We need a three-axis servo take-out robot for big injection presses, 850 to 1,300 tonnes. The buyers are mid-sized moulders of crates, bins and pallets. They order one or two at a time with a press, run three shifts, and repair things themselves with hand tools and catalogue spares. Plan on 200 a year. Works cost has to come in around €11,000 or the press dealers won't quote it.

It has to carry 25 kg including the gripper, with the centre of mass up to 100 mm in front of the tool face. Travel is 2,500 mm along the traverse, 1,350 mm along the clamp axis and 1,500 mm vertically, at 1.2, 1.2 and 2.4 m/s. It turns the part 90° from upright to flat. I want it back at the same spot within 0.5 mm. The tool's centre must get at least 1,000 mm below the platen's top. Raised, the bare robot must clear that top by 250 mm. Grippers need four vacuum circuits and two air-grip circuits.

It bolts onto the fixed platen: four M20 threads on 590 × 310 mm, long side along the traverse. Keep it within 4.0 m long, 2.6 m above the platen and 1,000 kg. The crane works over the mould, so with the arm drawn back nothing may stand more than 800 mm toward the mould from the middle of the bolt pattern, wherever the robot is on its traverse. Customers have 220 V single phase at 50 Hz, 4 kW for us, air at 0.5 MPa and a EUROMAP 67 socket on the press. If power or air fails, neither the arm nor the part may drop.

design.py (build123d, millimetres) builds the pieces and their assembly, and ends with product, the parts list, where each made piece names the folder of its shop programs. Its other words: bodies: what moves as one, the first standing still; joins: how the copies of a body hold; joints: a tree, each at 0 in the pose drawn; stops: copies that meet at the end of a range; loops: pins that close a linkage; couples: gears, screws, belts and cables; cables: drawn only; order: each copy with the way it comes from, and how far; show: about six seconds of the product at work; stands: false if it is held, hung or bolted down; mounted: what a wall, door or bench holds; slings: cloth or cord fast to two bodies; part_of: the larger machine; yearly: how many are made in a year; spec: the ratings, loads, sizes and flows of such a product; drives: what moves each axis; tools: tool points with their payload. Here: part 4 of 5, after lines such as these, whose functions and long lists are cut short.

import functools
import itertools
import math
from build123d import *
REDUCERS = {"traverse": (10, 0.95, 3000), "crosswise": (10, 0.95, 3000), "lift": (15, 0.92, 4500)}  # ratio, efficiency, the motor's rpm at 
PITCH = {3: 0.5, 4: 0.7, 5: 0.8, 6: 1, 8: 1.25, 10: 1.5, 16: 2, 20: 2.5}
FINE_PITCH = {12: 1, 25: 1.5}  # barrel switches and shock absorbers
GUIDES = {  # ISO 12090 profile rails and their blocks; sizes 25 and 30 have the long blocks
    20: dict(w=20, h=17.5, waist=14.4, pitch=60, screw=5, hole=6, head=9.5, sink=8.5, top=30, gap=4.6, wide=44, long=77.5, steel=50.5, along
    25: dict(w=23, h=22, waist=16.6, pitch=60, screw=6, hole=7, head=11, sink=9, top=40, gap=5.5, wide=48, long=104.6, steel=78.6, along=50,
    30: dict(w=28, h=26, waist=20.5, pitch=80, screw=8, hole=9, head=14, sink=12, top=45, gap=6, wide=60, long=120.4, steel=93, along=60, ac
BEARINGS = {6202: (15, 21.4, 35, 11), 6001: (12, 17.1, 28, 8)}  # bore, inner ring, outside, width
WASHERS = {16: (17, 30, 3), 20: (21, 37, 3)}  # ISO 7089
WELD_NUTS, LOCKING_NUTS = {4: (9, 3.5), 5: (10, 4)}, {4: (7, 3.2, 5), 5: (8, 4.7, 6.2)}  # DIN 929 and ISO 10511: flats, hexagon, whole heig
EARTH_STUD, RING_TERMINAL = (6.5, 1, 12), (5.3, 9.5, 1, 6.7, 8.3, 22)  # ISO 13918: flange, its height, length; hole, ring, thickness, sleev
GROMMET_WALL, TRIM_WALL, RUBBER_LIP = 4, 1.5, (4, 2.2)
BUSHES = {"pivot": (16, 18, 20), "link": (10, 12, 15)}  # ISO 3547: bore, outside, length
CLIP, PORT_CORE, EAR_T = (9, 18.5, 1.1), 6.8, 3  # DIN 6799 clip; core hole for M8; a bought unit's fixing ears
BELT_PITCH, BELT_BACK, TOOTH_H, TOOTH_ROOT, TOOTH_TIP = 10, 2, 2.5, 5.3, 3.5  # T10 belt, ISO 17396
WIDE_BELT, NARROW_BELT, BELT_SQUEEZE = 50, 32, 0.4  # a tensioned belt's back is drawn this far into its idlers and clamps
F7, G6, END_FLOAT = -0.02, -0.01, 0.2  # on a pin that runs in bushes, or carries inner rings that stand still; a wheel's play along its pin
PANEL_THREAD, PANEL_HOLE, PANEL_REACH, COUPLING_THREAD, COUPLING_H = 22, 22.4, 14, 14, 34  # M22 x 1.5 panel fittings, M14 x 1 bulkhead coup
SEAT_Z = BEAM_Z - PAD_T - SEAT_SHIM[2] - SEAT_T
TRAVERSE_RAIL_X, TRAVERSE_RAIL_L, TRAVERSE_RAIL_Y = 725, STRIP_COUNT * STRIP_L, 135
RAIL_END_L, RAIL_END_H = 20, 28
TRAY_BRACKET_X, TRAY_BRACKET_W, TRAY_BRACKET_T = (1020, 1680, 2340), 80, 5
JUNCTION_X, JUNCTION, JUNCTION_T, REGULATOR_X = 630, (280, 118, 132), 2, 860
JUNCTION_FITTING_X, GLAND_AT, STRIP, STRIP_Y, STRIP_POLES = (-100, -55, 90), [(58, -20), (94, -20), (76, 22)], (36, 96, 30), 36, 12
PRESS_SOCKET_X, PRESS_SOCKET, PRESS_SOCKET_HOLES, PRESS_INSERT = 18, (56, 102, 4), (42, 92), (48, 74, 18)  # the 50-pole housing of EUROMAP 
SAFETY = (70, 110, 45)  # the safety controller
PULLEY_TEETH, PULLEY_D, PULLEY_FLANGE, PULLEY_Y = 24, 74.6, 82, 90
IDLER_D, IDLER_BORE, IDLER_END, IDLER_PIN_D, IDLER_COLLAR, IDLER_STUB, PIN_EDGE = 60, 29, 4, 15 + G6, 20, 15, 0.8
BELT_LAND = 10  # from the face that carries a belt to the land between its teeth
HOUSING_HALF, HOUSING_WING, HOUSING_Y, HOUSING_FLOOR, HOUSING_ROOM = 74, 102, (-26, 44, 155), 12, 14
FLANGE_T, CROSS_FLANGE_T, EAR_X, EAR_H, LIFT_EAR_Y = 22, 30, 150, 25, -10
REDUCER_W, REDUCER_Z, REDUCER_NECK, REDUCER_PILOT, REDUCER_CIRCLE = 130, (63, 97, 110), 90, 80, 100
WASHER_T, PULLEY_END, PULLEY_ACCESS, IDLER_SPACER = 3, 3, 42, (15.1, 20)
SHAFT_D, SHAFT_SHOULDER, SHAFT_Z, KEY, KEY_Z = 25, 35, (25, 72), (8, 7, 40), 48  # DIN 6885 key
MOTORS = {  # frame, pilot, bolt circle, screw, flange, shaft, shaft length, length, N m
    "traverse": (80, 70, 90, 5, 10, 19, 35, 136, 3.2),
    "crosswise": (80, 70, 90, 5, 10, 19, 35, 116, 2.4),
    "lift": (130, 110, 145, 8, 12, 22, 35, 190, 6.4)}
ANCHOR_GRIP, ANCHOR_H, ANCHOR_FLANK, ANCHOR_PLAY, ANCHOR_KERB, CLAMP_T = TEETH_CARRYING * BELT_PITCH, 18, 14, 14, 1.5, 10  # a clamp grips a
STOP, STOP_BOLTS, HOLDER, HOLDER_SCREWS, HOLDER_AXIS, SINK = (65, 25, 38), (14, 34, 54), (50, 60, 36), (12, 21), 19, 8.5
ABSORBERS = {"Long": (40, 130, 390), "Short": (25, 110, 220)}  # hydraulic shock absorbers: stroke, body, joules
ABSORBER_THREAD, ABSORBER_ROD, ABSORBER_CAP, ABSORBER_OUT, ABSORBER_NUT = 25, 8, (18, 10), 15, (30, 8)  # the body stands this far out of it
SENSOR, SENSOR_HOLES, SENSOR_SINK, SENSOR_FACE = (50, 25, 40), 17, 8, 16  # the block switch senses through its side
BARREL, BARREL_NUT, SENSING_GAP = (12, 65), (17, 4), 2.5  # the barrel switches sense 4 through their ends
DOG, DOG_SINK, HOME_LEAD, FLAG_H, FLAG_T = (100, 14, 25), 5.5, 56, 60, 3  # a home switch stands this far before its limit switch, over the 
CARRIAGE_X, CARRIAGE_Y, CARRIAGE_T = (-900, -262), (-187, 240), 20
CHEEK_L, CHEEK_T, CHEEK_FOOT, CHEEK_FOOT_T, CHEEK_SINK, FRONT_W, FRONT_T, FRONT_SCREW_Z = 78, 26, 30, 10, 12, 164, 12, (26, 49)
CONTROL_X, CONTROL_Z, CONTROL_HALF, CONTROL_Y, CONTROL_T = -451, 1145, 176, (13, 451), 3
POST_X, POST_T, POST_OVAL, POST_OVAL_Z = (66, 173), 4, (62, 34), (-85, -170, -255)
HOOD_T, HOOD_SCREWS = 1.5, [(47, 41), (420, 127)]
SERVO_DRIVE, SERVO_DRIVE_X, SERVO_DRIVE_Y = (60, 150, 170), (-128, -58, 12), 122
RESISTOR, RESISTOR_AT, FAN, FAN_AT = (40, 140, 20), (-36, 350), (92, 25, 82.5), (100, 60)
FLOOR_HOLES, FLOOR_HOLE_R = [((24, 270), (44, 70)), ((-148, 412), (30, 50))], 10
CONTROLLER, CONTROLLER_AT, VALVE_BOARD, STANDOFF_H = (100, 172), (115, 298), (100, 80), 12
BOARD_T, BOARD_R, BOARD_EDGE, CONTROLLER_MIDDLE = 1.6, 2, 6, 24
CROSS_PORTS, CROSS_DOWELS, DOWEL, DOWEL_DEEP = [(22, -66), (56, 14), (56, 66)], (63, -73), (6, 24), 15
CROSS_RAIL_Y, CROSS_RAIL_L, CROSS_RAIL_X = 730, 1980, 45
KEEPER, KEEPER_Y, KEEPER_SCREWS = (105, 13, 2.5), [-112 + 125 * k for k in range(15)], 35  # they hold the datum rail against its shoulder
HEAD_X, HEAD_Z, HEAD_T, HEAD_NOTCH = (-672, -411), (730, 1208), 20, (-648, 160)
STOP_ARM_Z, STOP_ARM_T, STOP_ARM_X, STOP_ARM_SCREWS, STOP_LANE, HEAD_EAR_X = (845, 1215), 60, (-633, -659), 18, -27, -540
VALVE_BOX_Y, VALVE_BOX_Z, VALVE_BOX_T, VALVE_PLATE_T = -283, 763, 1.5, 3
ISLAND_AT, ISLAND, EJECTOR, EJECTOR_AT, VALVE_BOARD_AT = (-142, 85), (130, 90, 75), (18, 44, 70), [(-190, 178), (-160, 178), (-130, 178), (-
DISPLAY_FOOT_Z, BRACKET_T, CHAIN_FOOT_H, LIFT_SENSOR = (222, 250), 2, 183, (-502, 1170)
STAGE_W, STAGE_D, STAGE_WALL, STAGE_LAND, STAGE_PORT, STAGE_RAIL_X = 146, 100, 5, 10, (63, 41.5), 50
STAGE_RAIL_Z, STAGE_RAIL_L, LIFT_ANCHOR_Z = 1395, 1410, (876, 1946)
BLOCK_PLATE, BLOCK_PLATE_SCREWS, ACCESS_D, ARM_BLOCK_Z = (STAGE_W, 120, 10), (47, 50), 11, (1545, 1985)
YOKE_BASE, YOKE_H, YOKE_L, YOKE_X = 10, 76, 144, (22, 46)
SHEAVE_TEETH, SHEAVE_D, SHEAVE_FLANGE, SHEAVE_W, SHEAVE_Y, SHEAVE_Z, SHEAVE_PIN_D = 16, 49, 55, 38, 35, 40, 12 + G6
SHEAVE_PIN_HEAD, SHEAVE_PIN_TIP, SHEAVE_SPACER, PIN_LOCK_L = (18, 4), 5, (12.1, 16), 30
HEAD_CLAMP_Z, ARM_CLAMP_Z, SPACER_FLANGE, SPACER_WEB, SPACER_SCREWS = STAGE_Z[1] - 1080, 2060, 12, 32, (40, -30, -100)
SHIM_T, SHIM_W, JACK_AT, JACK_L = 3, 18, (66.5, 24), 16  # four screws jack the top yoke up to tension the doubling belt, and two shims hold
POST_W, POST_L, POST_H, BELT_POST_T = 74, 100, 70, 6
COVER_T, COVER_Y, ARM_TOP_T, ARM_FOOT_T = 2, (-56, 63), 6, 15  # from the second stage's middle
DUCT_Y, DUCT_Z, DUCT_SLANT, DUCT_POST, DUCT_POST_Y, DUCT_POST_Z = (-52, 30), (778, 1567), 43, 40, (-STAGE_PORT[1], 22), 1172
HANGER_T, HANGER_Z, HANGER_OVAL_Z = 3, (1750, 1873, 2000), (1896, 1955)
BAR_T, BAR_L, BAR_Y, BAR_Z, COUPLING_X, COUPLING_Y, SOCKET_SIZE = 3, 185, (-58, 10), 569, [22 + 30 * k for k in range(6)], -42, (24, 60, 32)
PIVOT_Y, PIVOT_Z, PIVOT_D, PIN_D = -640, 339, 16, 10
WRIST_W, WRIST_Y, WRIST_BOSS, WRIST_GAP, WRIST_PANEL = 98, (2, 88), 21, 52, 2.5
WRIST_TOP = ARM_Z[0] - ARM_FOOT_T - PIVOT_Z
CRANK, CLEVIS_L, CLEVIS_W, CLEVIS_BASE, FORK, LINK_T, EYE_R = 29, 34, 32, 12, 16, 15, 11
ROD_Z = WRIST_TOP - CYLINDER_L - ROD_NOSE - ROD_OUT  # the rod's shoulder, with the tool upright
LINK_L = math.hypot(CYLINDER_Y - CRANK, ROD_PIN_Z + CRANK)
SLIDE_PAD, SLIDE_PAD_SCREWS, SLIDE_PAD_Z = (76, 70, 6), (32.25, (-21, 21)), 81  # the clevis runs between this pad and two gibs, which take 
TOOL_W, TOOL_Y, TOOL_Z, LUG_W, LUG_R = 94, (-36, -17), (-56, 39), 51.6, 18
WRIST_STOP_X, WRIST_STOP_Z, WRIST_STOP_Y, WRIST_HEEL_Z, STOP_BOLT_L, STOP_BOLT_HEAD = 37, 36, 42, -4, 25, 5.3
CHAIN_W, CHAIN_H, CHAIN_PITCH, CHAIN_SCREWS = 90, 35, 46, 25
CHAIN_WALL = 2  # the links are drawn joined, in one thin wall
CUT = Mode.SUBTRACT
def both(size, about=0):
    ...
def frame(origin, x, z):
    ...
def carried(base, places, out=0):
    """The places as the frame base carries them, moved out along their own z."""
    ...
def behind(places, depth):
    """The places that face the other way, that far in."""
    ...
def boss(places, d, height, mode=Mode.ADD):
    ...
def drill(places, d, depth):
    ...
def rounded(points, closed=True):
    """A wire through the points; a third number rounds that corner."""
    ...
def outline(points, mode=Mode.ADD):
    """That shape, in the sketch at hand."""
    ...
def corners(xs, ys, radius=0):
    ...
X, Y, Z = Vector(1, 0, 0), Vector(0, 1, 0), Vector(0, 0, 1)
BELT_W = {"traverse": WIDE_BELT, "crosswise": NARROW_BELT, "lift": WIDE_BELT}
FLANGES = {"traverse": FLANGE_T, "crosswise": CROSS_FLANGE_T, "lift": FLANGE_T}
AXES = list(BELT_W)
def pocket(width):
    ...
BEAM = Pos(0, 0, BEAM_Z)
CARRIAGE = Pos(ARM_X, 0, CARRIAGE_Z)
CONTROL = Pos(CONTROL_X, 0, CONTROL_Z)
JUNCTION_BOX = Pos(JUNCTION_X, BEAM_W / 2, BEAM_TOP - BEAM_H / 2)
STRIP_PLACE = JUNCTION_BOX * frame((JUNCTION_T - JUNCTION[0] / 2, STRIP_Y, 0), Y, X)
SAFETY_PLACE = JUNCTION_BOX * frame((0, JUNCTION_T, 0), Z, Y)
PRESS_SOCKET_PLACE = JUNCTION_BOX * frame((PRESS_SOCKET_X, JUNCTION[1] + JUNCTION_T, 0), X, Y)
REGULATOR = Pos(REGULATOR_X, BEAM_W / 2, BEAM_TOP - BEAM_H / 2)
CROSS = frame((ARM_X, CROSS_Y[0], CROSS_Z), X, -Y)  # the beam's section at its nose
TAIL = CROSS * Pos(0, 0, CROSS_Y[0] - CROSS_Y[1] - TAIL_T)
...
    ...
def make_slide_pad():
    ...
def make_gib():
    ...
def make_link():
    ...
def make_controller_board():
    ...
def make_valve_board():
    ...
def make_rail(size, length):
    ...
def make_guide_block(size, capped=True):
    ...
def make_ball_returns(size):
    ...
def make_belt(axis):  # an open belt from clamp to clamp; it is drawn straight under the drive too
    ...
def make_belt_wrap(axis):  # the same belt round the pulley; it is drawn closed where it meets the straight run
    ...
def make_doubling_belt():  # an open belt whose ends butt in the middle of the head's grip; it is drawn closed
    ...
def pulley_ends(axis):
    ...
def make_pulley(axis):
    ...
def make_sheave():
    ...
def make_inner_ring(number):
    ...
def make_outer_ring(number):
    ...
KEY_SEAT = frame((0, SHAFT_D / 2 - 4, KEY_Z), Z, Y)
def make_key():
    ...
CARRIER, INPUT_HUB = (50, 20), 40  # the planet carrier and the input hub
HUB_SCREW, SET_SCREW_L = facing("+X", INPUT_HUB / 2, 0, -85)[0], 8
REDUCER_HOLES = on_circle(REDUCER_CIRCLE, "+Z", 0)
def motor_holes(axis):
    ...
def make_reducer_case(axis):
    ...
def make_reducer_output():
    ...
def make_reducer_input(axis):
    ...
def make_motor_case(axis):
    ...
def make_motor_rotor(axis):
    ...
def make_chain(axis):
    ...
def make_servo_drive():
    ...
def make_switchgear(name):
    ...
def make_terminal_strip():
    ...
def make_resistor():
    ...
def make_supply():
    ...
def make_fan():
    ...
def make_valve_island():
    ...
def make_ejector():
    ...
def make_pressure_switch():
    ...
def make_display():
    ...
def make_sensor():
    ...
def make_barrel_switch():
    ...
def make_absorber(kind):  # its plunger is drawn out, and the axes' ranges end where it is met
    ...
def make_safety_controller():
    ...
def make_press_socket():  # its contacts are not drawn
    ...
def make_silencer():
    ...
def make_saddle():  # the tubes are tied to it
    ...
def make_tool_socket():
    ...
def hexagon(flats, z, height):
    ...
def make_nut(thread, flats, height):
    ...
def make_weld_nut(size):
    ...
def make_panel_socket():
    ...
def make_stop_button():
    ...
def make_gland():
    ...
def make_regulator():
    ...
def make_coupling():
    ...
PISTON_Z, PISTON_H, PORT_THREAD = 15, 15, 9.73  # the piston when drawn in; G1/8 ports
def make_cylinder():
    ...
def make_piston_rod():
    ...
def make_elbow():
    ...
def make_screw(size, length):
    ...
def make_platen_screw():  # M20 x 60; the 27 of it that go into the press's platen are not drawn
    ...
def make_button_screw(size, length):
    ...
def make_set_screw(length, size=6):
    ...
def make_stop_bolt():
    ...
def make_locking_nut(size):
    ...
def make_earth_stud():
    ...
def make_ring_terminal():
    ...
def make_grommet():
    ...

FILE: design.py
def make_edge_trim(size):
    lip, t = RUBBER_LIP
    with BuildPart() as trim:
        for grow, z, height, mode in ((lip, -CONTROL_T - t, t, Mode.ADD), (0, -CONTROL_T, CONTROL_T, Mode.ADD), (lip, 0, t, Mode.ADD), (-TRIM_WALL, -CONTROL_T - t, CONTROL_T + 2 * t, CUT)):
            with BuildSketch(Plane.XY.offset(z)):
                RectangleRounded(size[0] + 2 * grow, size[1] + 2 * grow, FLOOR_HOLE_R + grow)
            extrude(amount=height, mode=mode)
    return trim.part


def make_standoff(size, flats, length, stud):
    with BuildPart() as standoff:
        boss([Pos(0, 0, -stud)], size, stud)
        hexagon(flats, 0, length)
        drill([Pos(0, 0, length)], size, 2 * size)
    return standoff.part


def make_dowel(d, length, start=0):
    with BuildPart() as dowel:
        boss([Pos(0, 0, start)], d, length)
        chamfer(dowel.edges().filter_by(GeomType.CIRCLE), min(d / 10, 1))
    return dowel.part


def make_wrist_pin(d, length):
    return make_dowel(d + F7, length, -length / 2)


def make_bush(name):
    bore, d, length = BUSHES[name]
    return make_ring(bore + 0.02, d, length)


def make_clip():
    groove, d, t = CLIP
    with BuildPart() as clip:
        with BuildSketch():
            Circle(d / 2)
            Circle(groove / 2, mode=CUT)
            outline(corners((0, d), both(groove * 0.42)), CUT)
        extrude(amount=t)
    return clip.part


# ================================================================ screws: job -> size, body, where the heads bear
# Every screw that goes into a tapped piece is set with medium thread-locking compound.
def rail_screws(rails, size, length):
    return each(rails, rail_holes(size, length), GUIDES[size]["h"] - GUIDES[size]["sink"])


def drive_screws(axis, body):
    side, pilot, circle, size, flange = MOTORS[axis][:5]
    wide, room = BELT_W[axis] == WIDE_BELT, pocket(BELT_W[axis])
    housing = ("M8x90", room + HOUSING_FLOOR) if wide else ("M8x120", room + HOUSING_FLOOR + CHEEK_H - CHEEK_SINK)
    return {f"{axis} reducer": ("M8x25" if wide else "M8x35", body, carried(REDUCER[axis], REDUCER_HOLES, FLANGES[axis] - 8.5)),
            f"{axis} motor": ("M5x20" if size == 5 else "M8x25", body, carried(MOTOR[axis], motor_holes(axis), flange)),
            f"{axis} pulley": ("M8x35" if wide else "M8x25", f"{axis} pulley", [PULLEY_WASHERS[axis] * Pos(0, 0, WASHER_T)]),
            f"{axis} housing": (housing[0], body, carried(DRIVE[axis], HOUSING_HOLES, housing[1]))}

def beam_screws(axis, body):
    anchors, holes, clamped = ANCHORS[axis], anchor_holes(axis), BELT_LAND + BELT_BACK + CLAMP_T
    m8 = "M8x35" if axis == "traverse" else "M8x30"
    size, height = (m8, ANCHOR_H) if BELT_W[axis] == WIDE_BELT else ("M6x35", clamped)
    return {**{f"{axis} anchor {k}": (size, body, carried(Pos(), places, height)) for k, places in enumerate((holes[:len(holes) // 2], holes[len(holes) // 2:]))},
            **{f"{axis} clamp {k}": ("M6x20", body, carried(anchor, clamp_holes(BELT_W[axis]), clamped - BELT_LAND)) for k, anchor in enumerate(anchors)},
            f"{axis} tensioner": (m8, body, carried(Pos(), tensioner_holes(axis), ANCHOR_H)),
            f"{axis} tension": ("M6x55", body, carried(TENSIONERS[axis], PULL_HOLES)),
            f"{axis} stops": ("M8x40", body, each(STOPS[axis], STOP_HOLES, STOP[2] - SINK))}


PULLEYS = {axis: DRIVE[axis] * Pos(0, PULLEY_Y, 0) for axis in AXES}
PULLEY_WASHERS = {axis: PULLEYS[axis] * Pos(0, 0, pulley_ends(axis)[1]) for axis in AXES}
CONTROLLER_POSTS = carried(CONTROLLER_PLACE, board_holes(CONTROLLER), -STANDOFF_H)
VALVE_BOARD_POSTS = carried(VALVE_BOARD_PLACE, board_holes(VALVE_BOARD), -STANDOFF_H)
DUCT_POSTS = carried(ARM, DUCT_HOLES, COVER_T)
BELT_BODIES = {"traverse": "frame", "crosswise": "cross beam", "lift": "first stage"}
DRIVE_BODIES = {"traverse": "carriage", "crosswise": "carriage", "lift": "cross beam"}
SCREWS = {
    "seat": ("M16x35", "frame", carried(Pos(), SEAT_HOLES, WASHERS[16][2])),
    "traverse rails": ("M8x30", "frame", rail_screws(TRAVERSE_RAILS, 30, TRAVERSE_RAIL_L)),
    "rail ends": ("M8x40", "frame", carried(Pos(), RAIL_ENDS, RAIL_END_H)),
    "traverse dogs": ("M5x30", "frame", each(TRAVERSE_DOGS, DOG_HOLES, DOG[2] - DOG_SINK) + each(ZONE_DOGS, ZONE_DOG_HOLES, DOG[2] - DOG_SINK)),
    "tray": ("M8x20", "frame", each(TRAY_BRACKETS, TRAY_BRACKET_HOLES, TRAY_BRACKET_T)),
    "junction box": ("M6x12", "frame", carried(JUNCTION_BOX, JUNCTION_HOLES, JUNCTION_T) + carried(REGULATOR, REGULATOR_HOLES, EAR_T)),
    "terminal strip": ("M4x10", "frame", carried(STRIP_PLACE, ear_holes(STRIP))),
    "safety controller": ("M4x12", "frame", carried(SAFETY_PLACE, ear_holes(SAFETY))),
    "press socket": ("M4x10", "frame", carried(PRESS_SOCKET_PLACE, PRESS_SOCKET_FIXING, PRESS_SOCKET[2])),
    "junction lid": ("button M4x8", "frame", carried(JUNCTION_BOX, LID_HOLES, JUNCTION_T)),
    "traverse blocks": ("M8x20", "carriage", each(TRAVERSE_BLOCKS, block_holes(30), CARRIAGE_T - 8.5)),
    "cross blocks": ("M6x20", "carriage", each(CROSS_BLOCKS, block_holes(25), CARRIAGE_T - 6.5)),
    "holders": ("M8x40", "carriage", each(ALL_HOLDERS, HOLDER_HOLES, HOLDER[2] - SINK)),
    "traverse drive": ("M8x40", "carriage", carried(DRIVE["traverse"], TRAVERSE_EARS, EAR_H)),
    "crosswise drive": ("M8x25", "carriage", each(CHEEKS, CHEEK_HOLES, CHEEK_FOOT_T)),
    "stand front": ("M5x20", "carriage", carried(FRONT, FRONT_HOLES, FRONT_T)),
    "control housing": ("M8x20", "carriage", carried(CONTROL, POST_FOOT_HOLES, POST_T) + carried(CONTROL, FAR_FOOT_HOLES, CONTROL_T)),
    "servo drives": ("M4x10", "carriage", each(SERVO_DRIVES, ear_holes(SERVO_DRIVE))),
    "switchgear": ("M4x10", "carriage", [hole for size, place in GEAR_SEATS for hole in carried(place, ear_holes(size))]),
    "supply": ("M3x6", "carriage", carried(SUPPLY_PLACE, SUPPLY_HOLES, CONTROL_T)),
    "fan": ("button M4x35", "carriage", carried(FAN_PLACE, FAN_HOLES)),
    "controller": ("M3x6", "carriage", carried(Pos(), CONTROLLER_POSTS, STANDOFF_H + BOARD_T)),
    "far hood": ("button M5x10", "carriage", carried(CONTROL, HOOD_HOLES[:2], HOOD_T)),
    "near hood": ("button M5x10", "carriage", carried(CONTROL, HOOD_HOLES[2:], HOOD_T)),
    "cross rails": ("M6x25", "cross beam", rail_screws(CROSS_RAILS, 25, CROSS_RAIL_L)),
    "keepers": ("button M4x10", "cross beam", each(KEEPERS, KEEPER_HOLES, KEEPER[2])),
    "cross dogs": ("M5x30", "cross beam", each(CROSS_DOGS, DOG_HOLES, DOG[2] - DOG_SINK)),
    "tail cap": ("M10x25", "cross beam", carried(TAIL, TAIL_HOLES)),
    "head plate": ("M10x30", "cross beam", carried(CROSS, CROSS_PORT_HOLES, HEAD_T - 10.5)),
    "lift blocks": ("M5x25", "cross beam", each(LIFT_BLOCKS, block_holes(20), HEAD_T)),
    "stop arms": ("M10x45", "cross beam", each(STOP_ARMS, STOP_ARM_HOLES, HEAD_T)),
    "lift drive": ("M8x40", "cross beam", carried(DRIVE["lift"], LIFT_EARS, FLANGE_T)),
    "head grip": ("M5x20", "cross beam", carried(HEAD_GRIP, HEAD_GRIP_HOLES, BELT_BACK + SPACER_FLANGE)),
    "grip spacer": ("M8x35", "cross beam", carried(GRIP_SPACER, SPACER_HOLES, HEAD_T)),
    "valve plate": ("M6x16", "cross beam", carried(VALVE_BOX, VALVE_PLATE_HOLES, VALVE_PLATE_T)),
    "valves": ("M4x10", "cross beam", carried(ISLAND_PLACE, ISLAND_HOLES, EAR_T) + each(EJECTORS, ear_holes(EJECTOR))),
    "sensor bracket": ("M4x10", "cross beam", carried(SENSOR_BRACKET, SENSOR_BRACKET_HOLES, VALVE_PLATE_T)),
    "lift sensor": ("M4x40", "cross beam", carried(ARM_UP_SWITCH, SENSOR_FIXING, SENSOR[2] - SENSOR_SINK)),
    "valve board": ("M3x6", "cross beam", carried(Pos(), VALVE_BOARD_POSTS, STANDOFF_H + BOARD_T)),
    "switches": ("M3x6", "cross beam", each(SWITCHES, SWITCH_HOLES, BRACKET_T)),
    "display bracket": ("M4x10", "cross beam", carried(VALVE_BOX, DISPLAY_FOOT_HOLES, BRACKET_T)),
    "valve box": ("button M4x8", "cross beam", carried(VALVE_BOX, valve_box_screws())),
    "stage rails": ("M5x20", "first stage", rail_screws(STAGE_RAILS, 20, STAGE_RAIL_L)),
    "yokes": ("M8x30", "first stage", each(YOKES, PORT_HOLES, YOKE_BASE)),
    "flags": ("button M5x10", "first stage", each(FLAGS, FLAG_HOLES, FLAG_T)),
    "arm blocks": ("M5x10", "second stage", each(ARM_BLOCKS, block_holes(20), BLOCK_PLATE[2] - 5.5)),
    "block plates": ("M6x20", "second stage", each(BLOCK_PLATES, BLOCK_PLATE_HOLES, STAGE_LAND)),
    "arm top": ("M8x25", "second stage", carried(ARM_TOP, PORT_HOLES, ARM_TOP_T)),
    "arm foot": ("M8x25", "second stage", carried(ARM * ARM_FOOT, PORT_HOLES, -8.5)),
    "belt post": ("M6x16", "second stage", carried(POST, POST_HOLES, BELT_POST_T)),
    "arm grip": ("M5x14", "second stage", carried(ARM_GRIP, GRIP_HOLES, BELT_BACK + BELT_POST_T)),
    "arm cover": ("button M5x10", "second stage", carried(ARM, COVER_HOLES, COVER_T)),
    "hanger": ("M5x16", "second stage", carried(ARM, HANGER_HOLES, COVER_T + HANGER_T)),
    "saddle": ("button M5x12", "second stage", behind([SADDLE_PLACE], HANGER_T)),
    "duct": ("button M4x8", "second stage", carried(Pos(), DUCT_POSTS, DUCT_POST + VALVE_BOX_T)),
    "coupling bar": ("M5x10", "second stage", carried(BAR, BAR_HOLES, BAR_T)),
    "tool socket": ("M4x10", "second stage", carried(BAR * TOOL_SOCKET, ear_holes(SOCKET_SIZE))),
    "cylinder": ("M8x20", "second stage", carried(CYLINDER, CYLINDER_FIXING, ARM_FOOT_T - 8.5)),
    "wrist body": ("M5x20", "second stage", carried(WRIST, WRIST_HOLES, ARM_FOOT_T - 5.5)),
    "slide pad": ("M5x16", "second stage", carried(SLIDE_PAD_PLACE, SLIDE_PAD_HOLES, SLIDE_PAD[2])),
    "gibs": ("M4x16", "second stage", each(GIBS, GIB_HOLES, SLIDE_PAD[2])),
    "clevis": ("M10x25", "rod", [CLEVIS * frame((0, 0, CLEVIS_L - CLEVIS_BASE), X, -Z)])}
CHAIN_BODIES = {"traverse": ("carriage", "frame"), "crosswise": ("carriage", "cross beam"), "lift": ("second stage", "cross beam")}
for axis in AXES:
    SCREWS |= drive_screws(axis, DRIVE_BODIES[axis]) | beam_screws(axis, BELT_BODIES[axis])
    SCREWS |= {f"{axis} chain {end}": ("M5x10", body, carried(Pos(), chain_holes(axis, end), CHAIN_WALL)) for end, body in enumerate(CHAIN_BODIES[axis])}
SCREWS |= {"lift chain 0": ("button M5x12", "second stage", behind(chain_holes("lift", 0), HANGER_T)), "lift chain 1": ("M5x12", *SCREWS["lift chain 1"][1:])}

# Sheet is too thin for a thread: job -> the sheet that its nuts are welded to (None: self-locking nuts), and how much the screw clamps.
NUT_SEATS = {"terminal strip": ("Junction box", EAR_T + JUNCTION_T), "junction lid": ("Junction box", 2 * JUNCTION_T), "press socket": ("Junction lid", PRESS_SOCKET[2] + JUNCTION_T),
             "servo drives": ("Control floor", EAR_T + CONTROL_T), "switchgear": ("Control floor", EAR_T + CONTROL_T), "fan": (None, CONTROL_T + FAN[1]),
             "far hood": ("Far side", HOOD_T + CONTROL_T), "near hood": ("Near side", HOOD_T + CONTROL_T),
             "traverse chain 0": ("Control floor", CHAIN_WALL + CONTROL_T), "crosswise chain 0": ("Chain shelf", CHAIN_WALL + CONTROL_T),
             "lift chain 0": (None, HANGER_T + CHAIN_WALL), "saddle": (None, HANGER_T + CHAIN_WALL), "lift chain 1": ("Valve plate", CHAIN_WALL + 2 * VALVE_PLATE_T),
             "valves": ("Valve plate", EAR_T + VALVE_PLATE_T), "display bracket": ("Valve plate", BRACKET_T + VALVE_PLATE_T), "valve box": ("Valve plate", VALVE_BOX_T + VALVE_PLATE_T),
             "sensor bracket": ("Sensor bracket", 2 * VALVE_PLATE_T), "lift sensor": ("Sensor bracket", SENSOR[2] - SENSOR_SINK + VALVE_PLATE_T), "tool socket": ("Coupling bar", EAR_T + BAR_T)}


def thread_and_length(size):
    return [int(number) for number in size.split("M")[1].split("x")]


NUTS = [(f"{'Weld' if sheet else 'Self-locking'} nut M{thread_and_length(SCREWS[job][0])[0]}", job, sheet, place)
        for job, (sheet, grip) in NUT_SEATS.items() for place in behind(SCREWS[job][2], grip)]


def nuts(name, nut):
    return [place * nut for kind, job, sheet, place in NUTS if kind == name]


def screws(size):
    """Every screw of that size, in its place."""
    screw = (make_button_screw if size.startswith("button") else make_screw)(*thread_and_length(size))
    return [place * screw for kind, body, places in SCREWS.values() if kind == size for place in places]


def at(places, piece):
    return [place * piece for place in places]


def idler_bearings(axis):
    return each(IDLERS[axis], [Pos(0, 0, IDLER_END), Pos(0, 0, pocket(BELT_W[axis]) - IDLER_END - BEARINGS[6202][3])])


WIDE = ("traverse", "lift")
IDLER_BEARINGS = [place for axis in AXES for place in idler_bearings(axis)]
SHEAVE_BEARINGS = each(SHEAVES, [Pos(0, 0, -SHEAVE_W / 2), Pos(0, 0, SHEAVE_W / 2 - BEARINGS[6001][3])])
ALL_STOPS = [stop for axis in AXES for stop in STOPS[axis]]
ABSORBER_PLACES = {kind: [seat for axis in AXES for seat, its in zip(ABSORBER_SEATS[axis], ABSORBER_KINDS[axis]) if its == kind] for kind in ABSORBERS}
ABSORBER_NUTS = [place for axis in AXES for place in behind(ABSORBER_SEATS[axis], STOP_ARM_T if axis == "lift" else HOLDER[0])]
PANEL_FITTINGS = carried(JUNCTION_BOX, FITTINGS + GLANDS)
PANEL_NUTS = behind(PANEL_FITTINGS, JUNCTION_T) + behind([SILENCER_PLACE], VALVE_BOX_T)
CLAMPED = Pos(0, 0, BELT_LAND + BELT_BACK)
STOP_BOLTS_AT = [WRIST * place * Pos(0, 0, reach - STOP_BOLT_HEAD) for place, reach in zip(WRIST_STOPS, [WRIST_Y[0] - TOOL_Y[1]] * 2 + [WRIST_HEEL_Z - TOOL_Y[1]] * 2)]
SET_SCREWS = [REDUCER[axis] * HUB_SCREW * Pos(0, 0, SET_SCREW_L - (INPUT_HUB - MOTORS[axis][5]) / 2) for axis in AXES]
SET_SCREWS += carried(WRIST, PIVOT_LOCK, SET_SCREW_L + (PIVOT_D + F7) / 2 - WRIST_BOSS) + carried(WRIST, CRANK_LOCK, SET_SCREW_L + (PIN_D + F7) / 2 + CRANK + TOOL_Z[0])
CLEVIS_SCREW_L = 5
PIVOT, LINK_EYES = WRIST * frame((0, 0, 0), Y, X), [LINK, LINK * Pos(LINK_L, 0, 0)]

if __name__ == "__main__":
    assembly = Compound(children=[
        Pos() * make_foot_plate(),  # Foot plate
        *at(PEDESTAL_SIDES, make_pedestal_side()),  # Pedestal side
        Pos() * make_belly(),  # Belly
        BACK_WALL * make_back_wall(),  # Back wall
        RIBS[0] * make_tall_rib(),  # Tall rib
        RIBS[1] * make_short_rib(),  # Short rib
        *at(GUSSETS, make_gusset()),  # Gusset
        Pos(0, 0, SEAT_Z) * make_seat_plate(),  # Seat plate
        BEAM * make_traverse_beam(),  # Traverse beam
        *at(BOLT_PADS, make_bolt_pad()),  # Bolt pad
        *at(SEAT_SHIMS, make_seat_shim()),  # Seat shim
        *at(RAIL_STRIPS, make_rail_strip()),  # Rail strip
        *at(ANCHORS["traverse"], make_anchor_pad()),  # Anchor pad
        *at(BEAM_CAPS, make_beam_cap()),  # Beam cap
        *at(TRAVERSE_RAILS, make_rail(30, TRAVERSE_RAIL_L)),  # Traverse rail
        *at(RAIL_ENDS, make_rail_end()),  # Rail end
        TRAY * make_tray(),  # Tray
        *at(TRAY_BRACKETS, make_tray_bracket()),  # Tray bracket
        JUNCTION_BOX * make_junction_box(),  # Junction box
        JUNCTION_BOX * make_junction_lid(),  # Junction lid
        STRIP_PLACE * make_terminal_strip(),  # Terminal strip
        SAFETY_PLACE * make_safety_controller(),  # Safety controller
        PRESS_SOCKET_PLACE * make_press_socket(),  # Press socket
        PANEL_FITTINGS[0] * make_panel_socket(),  # Mains inlet
        PANEL_FITTINGS[1] * make_panel_socket(),  # Signal socket
        PANEL_FITTINGS[2] * make_stop_button(),  # Stop button
        *at(PANEL_FITTINGS[3:], make_gland()),  # Gland

        *at(PANEL_NUTS, make_nut(PANEL_THREAD, 27, 4)),  # Panel nut
        REGULATOR * make_regulator(),  # Filter regulator

        CARRIAGE * make_carriage_plate(),  # Carriage plate
        *at(TRAVERSE_BLOCKS, make_guide_block(30, capped=False)),  # Traverse block
        *at(TRAVERSE_BLOCKS, make_ball_returns(30)),  # Traverse block returns
        *at(CROSS_BLOCKS, make_guide_block(25)),  # Cross block
        *at(ALL_HOLDERS, make_absorber_holder()),  # Absorber holder
        *at(CHEEKS, make_cheek()),  # Stand cheek
        FRONT * make_stand_front(),  # Stand front

        DRIVE["traverse"] * make_traverse_flange(),  # Traverse flange
        DRIVE["crosswise"] * make_cross_flange(),  # Cross flange
        DRIVE["lift"] * make_lift_flange(),  # Lift flange
        *at([DRIVE[axis] for axis in WIDE], make_wide_housing()),  # Wide housing
        DRIVE["crosswise"] * make_narrow_housing(),  # Narrow housing
        *at(IDLERS["traverse"] + IDLERS["lift"], make_wide_idler_pin()),  # Wide idler pin
        *at(IDLERS["crosswise"], make_narrow_idler_pin()),  # Narrow idler pin
        *at(carried(Pos(), IDLERS["traverse"] + IDLERS["lift"], IDLER_END), make_wide_idler()),  # Wide idler
        *at(carried(Pos(), IDLERS["crosswise"], IDLER_END), make_narrow_idler()),  # Narrow idler
        *at(IDLER_BEARINGS, make_inner_ring(6202)),  # Idler bearing inner
        *at(IDLER_BEARINGS, make_outer_ring(6202)),  # Idler bearing outer
        *at([pin * Pos(0, 0, pocket(BELT_W[axis]) - IDLER_END) for axis in AXES for pin in IDLERS[axis]], make_idler_spacer()),  # Idler spacer
        *at(carried(Pos(), IDLERS["traverse"] + IDLERS["lift"], IDLER_END + BEARINGS[6202][3]), make_wide_idler_sleeve()),  # Wide idler sleeve
        *at(carried(Pos(), IDLERS["crosswise"], IDLER_END + BEARINGS[6202][3]), make_narrow_idler_sleeve()),  # Narrow idler sleeve
        *at([PULLEYS[axis] for axis in WIDE], make_pulley("traverse")),  # Wide pulley
        PULLEYS["crosswise"] * make_pulley("crosswise"),  # Narrow pulley
        *at(PULLEY_WASHERS.values(), make_pulley_washer()),  # Pulley washer
        *at(each(REDUCER.values(), [KEY_SEAT]), make_key()),  # Key
        *at(SET_SCREWS, make_set_screw(SET_SCREW_L)),  # Set screw
        *at([REDUCER[axis] for axis in AXES[:2]], make_reducer_case("traverse")),  # Reducer case
        *at([REDUCER[axis] for axis in AXES[:2]], make_reducer_input("traverse")),  # Reducer input
        *at([REDUCER[axis] for axis in AXES[:2]], make_reducer_output()),  # Reducer output
        REDUCER["lift"] * make_reducer_case("lift"),  # Lift reducer case
        REDUCER["lift"] * make_reducer_input("lift"),  # Lift reducer input
        REDUCER["lift"] * make_reducer_output(),  # Lift reducer output
        MOTOR["traverse"] * make_motor_case("traverse"),  # Traverse motor
        MOTOR["traverse"] * make_motor_rotor("traverse"),  # Traverse rotor
        MOTOR["crosswise"] * make_motor_case("crosswise"),  # Cross motor
        MOTOR["crosswise"] * make_motor_rotor("crosswise"),  # Cross rotor
        MOTOR["lift"] * make_motor_case("lift"),  # Lift motor
        MOTOR["lift"] * make_motor_rotor("lift"),  # Lift rotor
        ANCHORS["traverse"][1] * make_belt("traverse"),  # Traverse belt
        DRIVE["traverse"] * make_belt_wrap("traverse"),  # Traverse belt wrap
        ANCHORS["crosswise"][1] * make_belt("crosswise"),  # Cross belt
        DRIVE["crosswise"] * make_belt_wrap("crosswise"),  # Cross belt wrap
        ANCHORS["lift"][1] * make_belt("lift"),  # Lift belt
        DRIVE["lift"] * make_belt_wrap("lift"),  # Lift belt wrap
        *at(ANCHORS["traverse"] + ANCHORS["lift"], make_wide_anchor()),  # Wide anchor
        *at(ANCHORS["crosswise"], make_narrow_anchor()),  # Narrow anchor
        *at(each(ANCHORS["traverse"] + ANCHORS["lift"], [CLAMPED]), make_wide_clamp()),  # Wide clamp
        *at(each(ANCHORS["crosswise"], [CLAMPED]), make_narrow_clamp()),  # Narrow clamp
        *at(TENSIONERS.values(), make_tensioner()),  # Tensioner
        *at(ALL_STOPS, make_stop()),  # Stop
        *at(ABSORBER_PLACES["Long"], make_absorber("Long")),  # Long shock absorber
        *at(ABSORBER_PLACES["Short"], make_absorber("Short")),  # Short shock absorber
        *at(ABSORBER_NUTS, make_nut(ABSORBER_THREAD, *ABSORBER_NUT)),  # Absorber nut
        ARM_UP_SWITCH * make_sensor(),  # Proximity switch
        *at(BARRELS, make_barrel_switch()),  # Barrel switch
        *at(BARREL_SEATS, make_nut(BARREL[0], *BARREL_NUT)),  # Switch nut
        *at(TRAVERSE_DOGS + CROSS_DOGS, make_dog()),  # Dog
        *at(ZONE_DOGS, make_zone_dog()),  # Zone dog

        CONTROL * make_control_floor(),  # Control floor
        CONTROL * make_near_side(),  # Near side
        CONTROL * make_far_side(),  # Far side
        CONTROL * make_front_wall(),  # Front wall
        CONTROL * make_control_post(),  # Control post
        CHAIN_SHELF * make_chain_shelf(),  # Chain shelf
        CONTROL * make_hood_band(),  # Hood band
        CONTROL * make_near_hood_side(),  # Near hood side
        CONTROL * make_far_hood_side(),  # Far hood side
        *at(SERVO_DRIVES, make_servo_drive()),  # Servo drive
        GEAR_PLACES["contactor"] * make_switchgear("contactor"),  # Contactor
        GEAR_PLACES["breaker"] * make_switchgear("breaker"),  # Breaker
        GEAR_PLACES["control breaker"] * make_switchgear("control breaker"),  # Control breaker
        GEAR_PLACES["filter"] * make_switchgear("filter"),  # Line filter
        RESISTOR_PLACE * make_resistor(),  # Braking resistor
        SUPPLY_PLACE * make_supply(),  # Power supply
        FAN_PLACE * make_fan(),  # Fan
        CONTROLLER_PLACE * make_controller_board(),  # Controller board
        *at(CONTROLLER_POSTS + VALVE_BOARD_POSTS, make_standoff(3, 5.5, STANDOFF_H, 6)),  # Board standoff
        FLOOR * Pos(*FLOOR_HOLES[0][0]) * make_edge_trim(FLOOR_HOLES[0][1]),  # Long edge trim
        FLOOR * Pos(*FLOOR_HOLES[1][0]) * make_edge_trim(FLOOR_HOLES[1][1]),  # Short edge trim
        *at(EARTHS.values(), make_earth_stud()),  # Earth stud
        *at(carried(Pos(), EARTHS.values(), EARTH_STUD[1]), make_ring_terminal()),  # Ring terminal
        *at(carried(Pos(), EARTHS.values(), EARTH_STUD[1] + RING_TERMINAL[2]), make_locking_nut(5)),  # Earth nut
        CHAINS["traverse"][1] * make_chain("traverse"),  # Traverse chain
        CHAINS["crosswise"][1] * make_chain("crosswise"),  # Cross chain
        CHAINS["lift"][1] * make_chain("lift"),  # Lift chain

        CROSS * make_cross_beam(),  # Cross beam
        *at(CROSS_RAILS, make_rail(25, CROSS_RAIL_L)),  # Cross rail
        *at(KEEPERS, make_keeper()),  # Keeper
        *at(carried(CROSS, DOWEL_HOLES, -DOWEL_DEEP), make_dowel(*DOWEL)),  # Dowel
        TAIL * make_tail_cap(),  # Tail cap
        *at(CABLE_HOLES, make_grommet()),  # Grommet
        CROSS * make_head_plate(),  # Head plate
        *at(LIFT_BLOCKS + ARM_BLOCKS, make_guide_block(20)),  # Stage block
        *at(STOP_ARMS, make_stop_arm()),  # Stop arm
        GRIP_SPACER * make_grip_spacer(),  # Grip spacer
        HEAD_GRIP * make_head_grip(),  # Head grip
        VALVE_BOX * make_valve_plate(),  # Valve plate
        VALVE_BOX * make_valve_face(),  # Valve box face
        VALVE_BOX * make_valve_wall(),  # Valve box wall
        SILENCER_PLACE * make_silencer(),  # Silencer
        VALVE_BOX * make_display_bracket(),  # Display bracket
        *at(SWITCHES, make_pressure_switch()),  # Pressure switch
        *at(SWITCHES, make_display()),  # Pressure switch display
        ISLAND_PLACE * make_valve_island(),  # Valve island
        *at(EJECTORS, make_ejector()),  # Ejector
        VALVE_BOARD_PLACE * make_valve_board(),  # Valve board
        CHAIN_FOOT * make_chain_foot(),  # Chain foot
        SENSOR_BRACKET * make_sensor_bracket(),  # Sensor bracket

        STAGE * make_first_stage(),  # First stage
        *at(STAGE_RAILS, make_rail(20, STAGE_RAIL_L)),  # Stage rail
        *at(FLAGS, make_flag()),  # Flag
        *at(YOKES, make_yoke()),  # Yoke
        *at(SHIMS, make_belt_shim()),  # Belt shim
        *at(carried(YOKES[1], JACK_HOLES, JACK_L - SHIM_T), make_set_screw(JACK_L)),  # Jack screw
        *at(SHEAVES, make_sheave()),  # Sheave
        *at(SHEAVE_BEARINGS, make_inner_ring(6001)),  # Sheave bearing inner
        *at(SHEAVE_BEARINGS, make_outer_ring(6001)),  # Sheave bearing outer
        *at(each(SHEAVES, [Pos(0, 0, END_FLOAT / 2 - YOKE_X[0]), Pos(0, 0, SHEAVE_W / 2)]), make_sheave_spacer()),  # Sheave spacer
        *at(carried(Pos(), SHEAVES, BEARINGS[6001][3] - SHEAVE_W / 2), make_sheave_sleeve()),  # Sheave sleeve
        *at(SHEAVES, make_sheave_pin()),  # Sheave pin
        *at(carried(Pos(), PIN_LOCKS, PIN_LOCK_L + SHEAVE_PIN_D / 2 + SHEAVE_Y - YOKE_L / 2), make_set_screw(PIN_LOCK_L)),  # Pin lock
        *at(carried(Pos(), SHEAVES, -YOKE_X[1] - CLIP[2]), make_clip()),  # Clip
        STAGE * make_doubling_belt(),  # Doubling belt

        ARM * make_second_stage(),  # Second stage
        *at(BLOCK_PLATES, make_block_plate()),  # Block plate
        ARM_TOP * make_arm_top(),  # Arm top
        ARM_GRIP * make_arm_grip(),  # Arm grip
        POST * make_belt_post(),  # Belt post
        POST * make_post_foot(),  # Post foot
        *at([POST * frame((x, 0, 0), Y, X) for x in (-POST_W / 2, POST_W / 2 - BELT_POST_T)], make_post_rib()),  # Post rib
        ARM * make_arm_foot(),  # Arm foot
        ARM * make_arm_cover(),  # Arm cover
        ARM * make_duct(),  # Duct
        *at(DUCT_POSTS, make_standoff(4, 7, DUCT_POST, 8)),  # Duct standoff
        HANGER * make_hanger(),  # Hanger
        SADDLE_PLACE * make_saddle(),  # Saddle
        BAR * make_coupling_bar(),  # Coupling bar
        *at(carried(BAR, COUPLINGS), make_coupling()),  # Coupling
        *at(carried(BAR, COUPLINGS, -BAR_T - 6), make_nut(COUPLING_THREAD, 19, 6)),  # Coupling nut
        BAR * TOOL_SOCKET * make_tool_socket(),  # Tool socket

        WRIST * make_wrist_body(),  # Wrist body
        CYLINDER * make_cylinder(),  # Cylinder
        CYLINDER * make_piston_rod(),  # Piston rod
        *at(carried(CYLINDER, CYLINDER_PORTS), make_elbow()),  # Elbow
        CLEVIS * make_clevis(),  # Clevis
        SLIDE_PAD_PLACE * make_slide_pad(),  # Slide pad
        *at(GIBS, make_gib()),  # Gib
        LINK * make_link(),  # Link
        *at(carried(Pos(), LINK_EYES, -BUSHES["link"][2] / 2), make_bush("link")),  # Link bush
        LINK_EYES[0] * make_wrist_pin(PIN_D, 50),  # Crank pin
        LINK_EYES[1] * make_wrist_pin(PIN_D, CLEVIS_W),  # Clevis pin
        *at(carried(CLEVIS, CLEVIS_LOCK, CLEVIS_SCREW_L + (PIN_D + F7) / 2 - EYE_R), make_set_screw(CLEVIS_SCREW_L, 4)),  # Clevis set screw
        WRIST * make_tool_block(),  # Tool block
        *at([PIVOT * Pos(0, 0, z) for z in (-LUG_W / 2, LUG_W / 2 - BUSHES["pivot"][2])], make_bush("pivot")),  # Pivot bush
        PIVOT * make_wrist_pin(PIVOT_D, 100),  # Pivot pin
        *at(STOP_BOLTS_AT, make_stop_bolt()),  # Stop bolt
        *at(carried(WRIST, WRIST_STOPS), make_nut(8, 13, 4)),  # Lock nut

        *at(FOOT_HOLES, make_ring(*WASHERS[20])),  # Foot washer
        *at(carried(Pos(), FOOT_HOLES, WASHERS[20][2]), make_platen_screw()),  # Platen screw
        *at(SEAT_HOLES, make_ring(*WASHERS[16])),  # Seat washer
        *nuts("Weld nut M4", make_weld_nut(4)),  # Weld nut M4
        *nuts("Weld nut M5", make_weld_nut(5)),  # Weld nut M5
        *nuts("Self-locking nut M4", make_locking_nut(4)),  # Self-locking nut M4
        *nuts("Self-locking nut M5", make_locking_nut(5)),  # Self-locking nut M5
        *screws("M3x6"),  # Screw M3x6
        *screws("M4x10"),  # Screw M4x10
        *screws("M4x12"),  # Screw M4x12
        *screws("M4x16"),  # Screw M4x16
        *screws("M4x40"),  # Screw M4x40
        *screws("M5x10"),  # Screw M5x10
        *screws("M5x12"),  # Screw M5x12
        *screws("M5x14"),  # Screw M5x14
        *screws("M5x16"),  # Screw M5x16
        *screws("M5x20"),  # Screw M5x20
        *screws("M5x25"),  # Screw M5x25
        *screws("M5x30"),  # Screw M5x30
        *screws("M6x12"),  # Screw M6x12
        *screws("M6x16"),  # Screw M6x16
        *screws("M6x20"),  # Screw M6x20
        *screws("M6x25"),  # Screw M6x25
        *screws("M6x35"),  # Screw M6x35
        *screws("M6x55"),  # Screw M6x55
        *screws("M8x20"),  # Screw M8x20
        *screws("M8x25"),  # Screw M8x25
        *screws("M8x30"),  # Screw M8x30
        *screws("M8x35"),  # Screw M8x35
        *screws("M8x40"),  # Screw M8x40
        *screws("M8x90"),  # Screw M8x90
        *screws("M8x120"),  # Screw M8x120
        *screws("M10x25"),  # Screw M10x25
        *screws("M10x30"),  # Screw M10x30
        *screws("M10x45"),  # Screw M10x45
        *screws("M16x35"),  # Screw M16x35
        *screws("button M4x8"),  # Button screw M4x8
        *screws("button M4x10"),  # Button screw M4x10
        *screws("button M4x35"),  # Button screw M4x35
        *screws("button M5x10"),  # Button screw M5x10
        *screws("button M5x12"),  # Button screw M5x12
    ])


# ================================================================ product
def copies(name, numbers):
    """The names of the first so many copies of a piece, or of those with these numbers."""
    return [f"{name}-{k}" for k in (range(1, numbers + 1) if isinstance(numbers, int) else numbers)]


def screw_piece(size):
    return "Button screw " + size[7:] if size.startswith("button") else "Screw " + size


def screw_copies(job):
    size, body, places = SCREWS[job]
    before = sum(len(others) for kind, _, others in itertools.takewhile(lambda entry: entry is not SCREWS[job], SCREWS.values()) if kind == size)
    return copies(screw_piece(size), range(before + 1, before + len(places) + 1))


def xyz(vector):
    return [round(v, 3) + 0 for v in vector]


def out_of(place):
    return xyz(place.z_axis.direction)


def put(names, way, travel):
    return {"put": [names] if isinstance(names, str) else list(names), "from": xyz(way), "travel": travel}


def group(name, steps, way, travel):
    return [{"group": name, "steps": steps}, put("@" + name, way, travel)]


NUT_COPIES = [(f"{name}-{[nut[0] for nut in NUTS[:k + 1]].count(name)}", *rest) for k, (name, *rest) in enumerate(NUTS)]


def nut_steps(*wanted):
    """The steps that put on the weld nuts of those sheets, or the self-locking nuts of those jobs."""
    ways = {}
    for name, job, sheet, place in NUT_COPIES:
        if (sheet or job) in wanted:
            ways.setdefault(tuple(out_of(place)), []).append(name)
    return [put(names, way, 12) for way, names in ways.items()]


def sheet_steps(sheet, way, travel):
    """A sheet comes with its weld nuts, and with its earth stud and lead."""
    steps = [put(f"{sheet}-1", way, travel), *nut_steps(sheet)]
    if sheet in EARTHS:
        steps += [put(f"{name}-{list(EARTHS).index(sheet) + 1}", out_of(EARTHS[sheet]), 15) for name in EARTH_PARTS]
    return group(sheet.lower() + " sheet", steps, way, travel)


def fasten(*jobs, aside=None):
    """The steps that put in the screws of those jobs, one step for each way they point and each length."""
    ways = {}
    for job in jobs:
        for name, place in zip(screw_copies(job), SCREWS[job][2]):
            ways.setdefault((tuple(out_of(place)), thread_and_length(SCREWS[job][0])[1]), []).append(name)
    steps = [{"put": names, "path": [xyz(Vector(way) * (length + 70)), xyz(aside)]} if aside else put(names, way, length + 25) for (way, length), names in ways.items()]
    return steps + nut_steps(*jobs)


def threads(places, size, depth, male=False, pitch=None):
    return [{"male": male, "d": size, "pitch": pitch or PITCH[size], "from": xyz(place.position), "to": xyz((place * Pos(0, 0, -depth)).position)} for place in places]


def made(material, finish, *names):
    return {name: {"folder": name.lower().replace(" ", "_"), "material": material, "finish": finish} for name in names}


def bought(what, material, finish, grams, **more):
    return {"bought": what, "material": material, "finish": finish, "grams": grams, **more}


STEEL, SHEET, BRIGHT, ALLOY, PROFILE = "mild steel S235", "steel DC01", "steel C45", "aluminium 6061-T6", "aluminium 6063-T6"
GREY, WHITE, BLUE, BLACK, BLACKENED, ANODISED = "#c9ccd1 paint", "#e4e5e8 paint", "#0f7fd6 paint", "#202226 paint", "blackened steel", "#1c1d21 anodised"
DARK, NICKEL = "#17181b plastic", "nickel"
EARTH_PARTS = ("Earth stud", "Ring terminal", "Earth nut")
BELT_NAMES = {"traverse": "Traverse belt", "crosswise": "Cross belt", "lift": "Lift belt"}
MOTOR_NAMES = {"traverse": "Traverse", "crosswise": "Cross", "lift": "Lift"}
MOTOR_KINDS = {"traverse": ("AC servo motor 1 kW, 220 V, 3000 rpm, 3.2 N m, 80 flange, 17-bit encoder", 2600, 700),
               "crosswise": ("AC servo motor 750 W, 220 V, 3000 rpm, 2.4 N m, 80 flange, 17-bit encoder", 2200, 600),
               "lift": ("AC servo motor 2 kW, 220 V, 3000 rpm rated, 5000 at most, 6.4 N m, 130 flange, 17-bit encoder, 24 V spring brake", 7600, 2200)}
PIECES = {
    **made(STEEL, GREY, "Foot plate", "Pedestal side", "Belly", "Back wall", "Tall rib", "Short rib", "Gusset", "Seat plate"),
    **made(STEEL, WHITE, "Traverse beam", "Bolt pad", "Rail strip", "Anchor pad", "Beam cap", "Tray bracket"),
    **made(SHEET, WHITE, "Tray", "Junction box", "Junction lid", "Control floor", "Near side", "Far side", "Front wall", "Control post", "Chain shelf",
           "Valve plate", "Valve box face", "Valve box wall", "Display bracket", "Duct", "Coupling bar", "Keeper"),
    **made(SHEET, BLUE, "Hood band", "Near hood side", "Far hood side"),
    **made(SHEET, BLACK, "Chain foot", "Sensor bracket"),
    **made(SHEET, "#4a4c52 paint", "Hanger"),
    **made(SHEET, "zinc steel", "Flag", "Belt shim", "Seat shim"),
    **made("phosphor bronze", "bronze", "Slide pad", "Gib"),
    **made(STEEL, "zinc steel", "Rail end", "Dog", "Zone dog", "Pulley washer"),
    **made(STEEL, BLACKENED, "Carriage plate", "Stand front", "Wide clamp", "Narrow clamp", "Tensioner", "Stop", "Absorber holder", "Arm top", "Head grip", "Arm grip"),
    **made(BRIGHT, BLACKENED, "Wide idler pin", "Narrow idler pin", "Idler spacer", "Wide idler sleeve", "Narrow idler sleeve", "Sheave pin", "Sheave spacer", "Sheave sleeve", "Clevis", "Link"),
    **made(BRIGHT, NICKEL, "Tool block"),
    **made(ALLOY, ANODISED, "Traverse flange", "Cross flange", "Lift flange", "Wide housing", "Narrow housing", "Stand cheek", "Head plate", "Stop arm",
           "Wide anchor", "Narrow anchor", "Grip spacer", "Yoke", "Block plate", "Arm foot"),
    **made(STEEL, BLACK, "Belt post", "Post foot", "Post rib"),
    **made(ALLOY, "aluminium", "Wide idler", "Narrow idler"),
    **made(ALLOY, "#a9adb5 paint", "Wrist body"),
    **made(ALLOY, WHITE, "Tail cap"),
    **made(PROFILE, WHITE, "Cross beam", "First stage", "Second stage"),
    **made("aluminium 5052-H32", "#f1f1f4 paint", "Arm cover"),
    **made("FR4", "green plastic", "Controller board", "Valve board"),

    "Traverse rail": bought(f"profile rail 30, {TRAVERSE_RAIL_L} long", "bearing steel", "ground steel", 15020),
    "Cross rail": bought(f"profile rail 25, {CROSS_RAIL_L} long", "bearing steel", "ground steel", 6360),
    "Stage rail": bought(f"profile rail 20, {STAGE_RAIL_L} long", "bearing steel", "ground steel", 3120),
    **{name: bought(f"ball guide block for profile rail {size}, {load} kN", "bearing steel", BLACKENED, grams, threads=threads(block_holes(size), GUIDES[size]["screw"], GUIDES[size]["deep"]))
       for name, size, load, grams in (("Traverse block", 30, 47.3, 1090), ("Cross block", 25, 32.7, 690), ("Stage block", 20, 17.8, 300))},
    "Traverse block returns": bought("ball guide block for profile rail 30, 47.3 kN", "acetal (POM)", "#1550c8 plastic", 70),
    **{BELT_NAMES[axis] + part: bought(f"timing belt T10, {BELT_W[axis]} wide, open, {round(SPANS[axis]) + 2 * ANCHOR_GRIP + 260} long, polyurethane with steel cords", "rubber", "#26282d rubber",
                                       round(length * BELT_W[axis] * 0.0048), flexible=True) for axis in AXES for part, length in (("", SPANS[axis]), (" wrap", 360))},
    "Doubling belt": bought("timing belt T10, 32 wide, open, 3400 long, 340 teeth, polyurethane with steel cords", "rubber", "#26282d rubber", 520, flexible=True),
    "Wide pulley": bought("flanged timing pulley T10, 24 teeth, for a belt 50 wide, steel C45, bore 25 H7 with keyway 8 P9", BRIGHT, BLACKENED, 1600),
    "Narrow pulley": bought("flanged timing pulley T10, 24 teeth, for a belt 32 wide, steel C45, bore 25 H7 with keyway 8 P9", BRIGHT, BLACKENED, 1120),
    "Sheave": bought("flanged toothed idler T10, 16 teeth, for a belt 32 wide, bored for two 6001 bearings", "aluminium", "aluminium", 125),
    **{f"{name} bearing {ring}": {"bought": f"BEARING {number}"} for name, number in (("Idler", 6202), ("Sheave", 6001)) for ring in ("inner", "outer")},
    "Key": bought("parallel key DIN6885 A 8 x 7 x 40, steel C45", BRIGHT, "steel", 17),
    **{f"{name} {part}": bought(f"planetary reducer {REDUCERS[axis][0]}:1, 130 frame, 25 keyed shaft, for a motor with {MOTORS[axis][0]} flange", "steel", finish, grams, **more)
       for name, axis in (("Reducer", "traverse"), ("Lift reducer", "lift")) for part, finish, grams, more in (
           ("case", "aluminium", 5200, {"threads": threads(REDUCER_HOLES, 8, 16) + threads(carried(Pos(0, 0, -REDUCER_Z[2]), motor_holes(axis)), MOTORS[axis][3], REDUCER_Z[2] - REDUCER_Z[1])}),
           ("input", "steel", 320, {"threads": threads([HUB_SCREW], 6, (INPUT_HUB - MOTORS[axis][5]) / 2)}), ("output", "steel", 1300, {"threads": threads([Pos(0, 0, SHAFT_Z[1])], 8, 25)}))},
    **{f"{MOTOR_NAMES[axis]} {part}": bought(MOTOR_KINDS[axis][0], "steel", finish, MOTOR_KINDS[axis][k]) for axis in AXES for part, finish, k in (("motor", "#141518 paint", 1), ("rotor", "steel", 2))},
    **{f"{MOTOR_NAMES[axis]} chain": bought(f"cable chain {CHAIN_H} x {CHAIN_W}, pitch {CHAIN_PITCH}, {round(length / CHAIN_PITCH)} links, with end brackets and strain-relief combs", "PA6-GF30", "#33353b plastic", round(length * 1.2))
       for axis in AXES for length in [rounded(CHAINS[axis][0], closed=False).length]},
    **{f"{kind} shock absorber": bought(f"hydraulic shock absorber M25 x 1.5, stroke {stroke}, {joules} J, with stop cap", "steel", BLACKENED, 3 * body,
                                        threads=threads([Pos(0, 0, ABSORBER_OUT)], ABSORBER_THREAD, body, True, FINE_PITCH[ABSORBER_THREAD])) for kind, (stroke, body, joules) in ABSORBERS.items()},
    **{name: bought(f"lock nut M{size} x {FINE_PITCH[size]}, {height} high", "steel", "zinc steel", grams, threads=threads([Pos(0, 0, height)], size, height, pitch=FINE_PITCH[size]))
       for name, size, height, grams in (("Absorber nut", ABSORBER_THREAD, ABSORBER_NUT[1], 18), ("Switch nut", BARREL[0], BARREL_NUT[1], 4))},
    "Barrel switch": bought("inductive proximity switch M12 x 1, 65 long, flush, 24 V, PNP, 4 mm", "brass", NICKEL, 35, threads=threads([Pos()], *BARREL, True, FINE_PITCH[BARREL[0]])),
    "Proximity switch": bought("inductive proximity switch 24 V, PNP, 8 mm, block case, sensing at the side", "PBT-GF30", "#f0903c plastic", 65),
    "Servo drive": bought("servo drive 220 V, up to 2 kW, 12 A rated, 36 A peak, CANopen, safe torque off, dynamic brake", "PC-ABS", "#3a3d43 plastic", 1500),
    "Contactor": bought("contactor 25 A, 3 poles, 24 V coil, mirror contact", "PA6", "light grey plastic", 380),
    "Breaker": bought("circuit breaker 2 poles, C25, 220 V", "PA6", "white plastic", 230),
    "Control breaker": bought("circuit breaker 1 pole and neutral, C4, 220 V", "PA6", "white plastic", 120),
    "Safety controller": bought("configurable safety controller 24 V, PL e, 20 inputs, 4 outputs with off-delay, 4 force-guided relay contacts", "PC-ABS", "yellow plastic", 380),
    "Press socket": bought("rectangular panel connector, 50 poles and earth, in a size 32 A housing, wired to EUROMAP 67", "aluminium", "grey paint", 260),
    "Line filter": bought("mains filter 250 V 25 A", "steel", "zinc steel", 350),
    "Braking resistor": bought("braking resistor 200 W, 40 ohm, in an aluminium case, with thermal cut-out", "aluminium", "aluminium", 260),
    "Power supply": bought("switching power supply 220 V to 24 V, 6.5 A, 150 W, in a metal case", "aluminium", "aluminium", 480, threads=threads(SUPPLY_HOLES, 3, 5)),
    "Fan": bought("cabinet fan 24 V 4 W, 92 square, 25 deep, 80 m3/h", "PBT-GF30", DARK, 95),
    "Valve island": bought("valve island 24 V, 1 W a coil: four 3/2 normally open with 6 mm ports, one double 3/2 normally closed with 8 mm ports, one 5/3 vented in the middle with 6 mm ports; 12 mm inlet", "aluminium", "aluminium", 980),
    "Silencer": bought("exhaust silencer M22 x 1.5", "PA6", DARK, 20, threads=threads([Pos()], PANEL_THREAD, PANEL_REACH, True, 1.5)),
    "Saddle": bought("cable tie saddle for an M5 screw", "PA6", DARK, 1),
    "Ejector": bought("vacuum ejector, nozzle 1.5, with filter and open silencer; push-in ports: air 6, vacuum 8, gauge 4", "PBT-GF30", "grey plastic", 70),
    "Pressure switch": bought("digital vacuum and pressure switch 24 V, -100 to 1000 kPa", "PBT-GF30", DARK, 40, threads=threads(SWITCH_HOLES, 3, 6)),
    "Pressure switch display": bought("digital vacuum and pressure switch 24 V, -100 to 1000 kPa", "PC", "#5fe070 plastic", 1),
    "Filter regulator": bought("air filter regulator G3/8, 0.05 to 0.8 MPa, with venting shut-off valve, gauge, pressure switch 24 V and bracket", "aluminium", "light grey paint", 570),
    "Terminal strip": bought(f"two-tier terminal strip, {2 * STRIP_POLES} poles, 250 V 10 A", "PA6", "grey plastic", 120),
    **{name: bought(what, "brass", NICKEL, 55, threads=threads([Pos()], PANEL_THREAD, PANEL_REACH, True, 1.5))  # both are drawn with six contacts
       for name, what in (("Mains inlet", "keyed circular panel inlet M22, 2 poles and earth, 250 V 25 A"), ("Signal socket", "keyed circular panel socket M22, 19 poles, 24 V"))},
    "Earth stud": bought("weld stud M5 x 12, ISO 13918 PT, steel 4.8, copper plated", STEEL, "copper plated steel", 1.6, threads=threads([Pos(0, 0, EARTH_STUD[2])], 5, EARTH_STUD[2] - 2, True)),
    "Ring terminal": bought("insulated earth lug with a 5.3 eye, for 4 mm2 wire", "copper, tinned", "tin", 1.6),
    "Earth nut": {"bought": "ISO10511 M5"},
    **{f"Self-locking nut M{size}": {"bought": f"ISO10511 M{size}"} for size in LOCKING_NUTS},
    **{f"Weld nut M{size}": bought(f"hexagon weld nut M{size}, DIN 929, plain steel", STEEL, WHITE, 1.5, threads=threads([Pos(0, 0, height)], size, height)) for size, (flats, height) in WELD_NUTS.items()},
    "Grommet": bought("rubber grommet for a 40 mm hole, 40 x 32, 6 mm panel", "rubber", "black rubber", 9, flexible=True),
    **{f"{name} edge trim": bought(f"rubber edge trim for 3 mm sheet, {length} long", "rubber", "black rubber", 6, flexible=True) for name, length in (("Long", 210), ("Short", 140))},
    "Stop button": bought("emergency stop button M22, mushroom head, twist release, 2 NC", "PA6", "red plastic", 50, threads=threads([Pos()], PANEL_THREAD, PANEL_REACH, True, 1.5)),
    "Gland": bought("cable gland M22 x 1.5 with a split insert", "PA6", DARK, 15, threads=threads([Pos()], PANEL_THREAD, PANEL_REACH, True, 1.5)),
    "Panel nut": bought("lock nut M22 x 1.5, 4 high", "brass", NICKEL, 8, threads=threads([Pos(0, 0, 4)], PANEL_THREAD, 4, pitch=1.5)),
    "Coupling": bought("bulkhead quick coupling M14 x 1 for 8 mm tube", "brass", NICKEL, 48, threads=threads([Pos()], COUPLING_THREAD, PANEL_REACH, True, 1)),
    "Coupling nut": bought("lock nut M14 x 1, 6 high", "brass", NICKEL, 8, threads=threads([Pos(0, 0, 6)], COUPLING_THREAD, 6, pitch=1)),
    "Tool socket": bought("keyed socket, 12 poles, 24 V, for the gripper's sensors", "PA6", DARK, 35),
    "Cylinder": bought("compact air cylinder, 63 bore, 60 stroke, end cushions, two magnetic switches", "aluminium", "aluminium", 900,
                       threads=threads(CYLINDER_FIXING, 8, 17) + threads(CYLINDER_PORTS, PORT_THREAD, 5.5, pitch=0.907)),
    "Piston rod": bought("compact air cylinder, 63 bore, 60 stroke, end cushions, two magnetic switches", "steel", "chrome", 240, threads=threads([Pos(0, 0, WRIST_TOP - ROD_Z)], 10, 16)),
    "Elbow": bought("push-in elbow G1/8 with pilot-operated check valve and one-way throttle, 6 mm tube, 4 mm branch and pilot port", "brass", DARK, 40, threads=threads([Pos()], PORT_THREAD, 5, True, 0.907)),
    "Pivot bush": bought("wrapped composite bush 16 x 18 x 20", "steel", "bronze", 8),
    "Link bush": bought("wrapped composite bush 10 x 12 x 15", "steel", "bronze", 4),
    **{name: bought(f"hardened and ground steel shaft {d} f7, cut to {length}", "bearing steel", "ground steel", grams)
       for name, d, length, grams in (("Pivot pin", PIVOT_D, 100, 157), ("Crank pin", PIN_D, 50, 31), ("Clevis pin", PIN_D, CLEVIS_W, 20))},
    **{name: bought(f"male-female hexagon standoff M{size} x {length} + {stud}", "brass", "brass", grams, threads=threads([Pos()], size, stud, True) + threads([Pos(0, 0, length)], size, 2 * size))
       for name, size, length, stud, grams in (("Board standoff", 3, STANDOFF_H, 6, 3), ("Duct standoff", 4, DUCT_POST, 8, 14))},
    "Set screw": {"bought": f"ISO4026 M6x{SET_SCREW_L}"}, "Jack screw": {"bought": f"ISO4026 M6x{JACK_L}"}, "Clip": {"bought": "DIN6799 9"}, "Stop bolt": {"bought": f"ISO4017 M8x{STOP_BOLT_L}"}, "Lock nut": {"bought": "ISO4035 M8"},
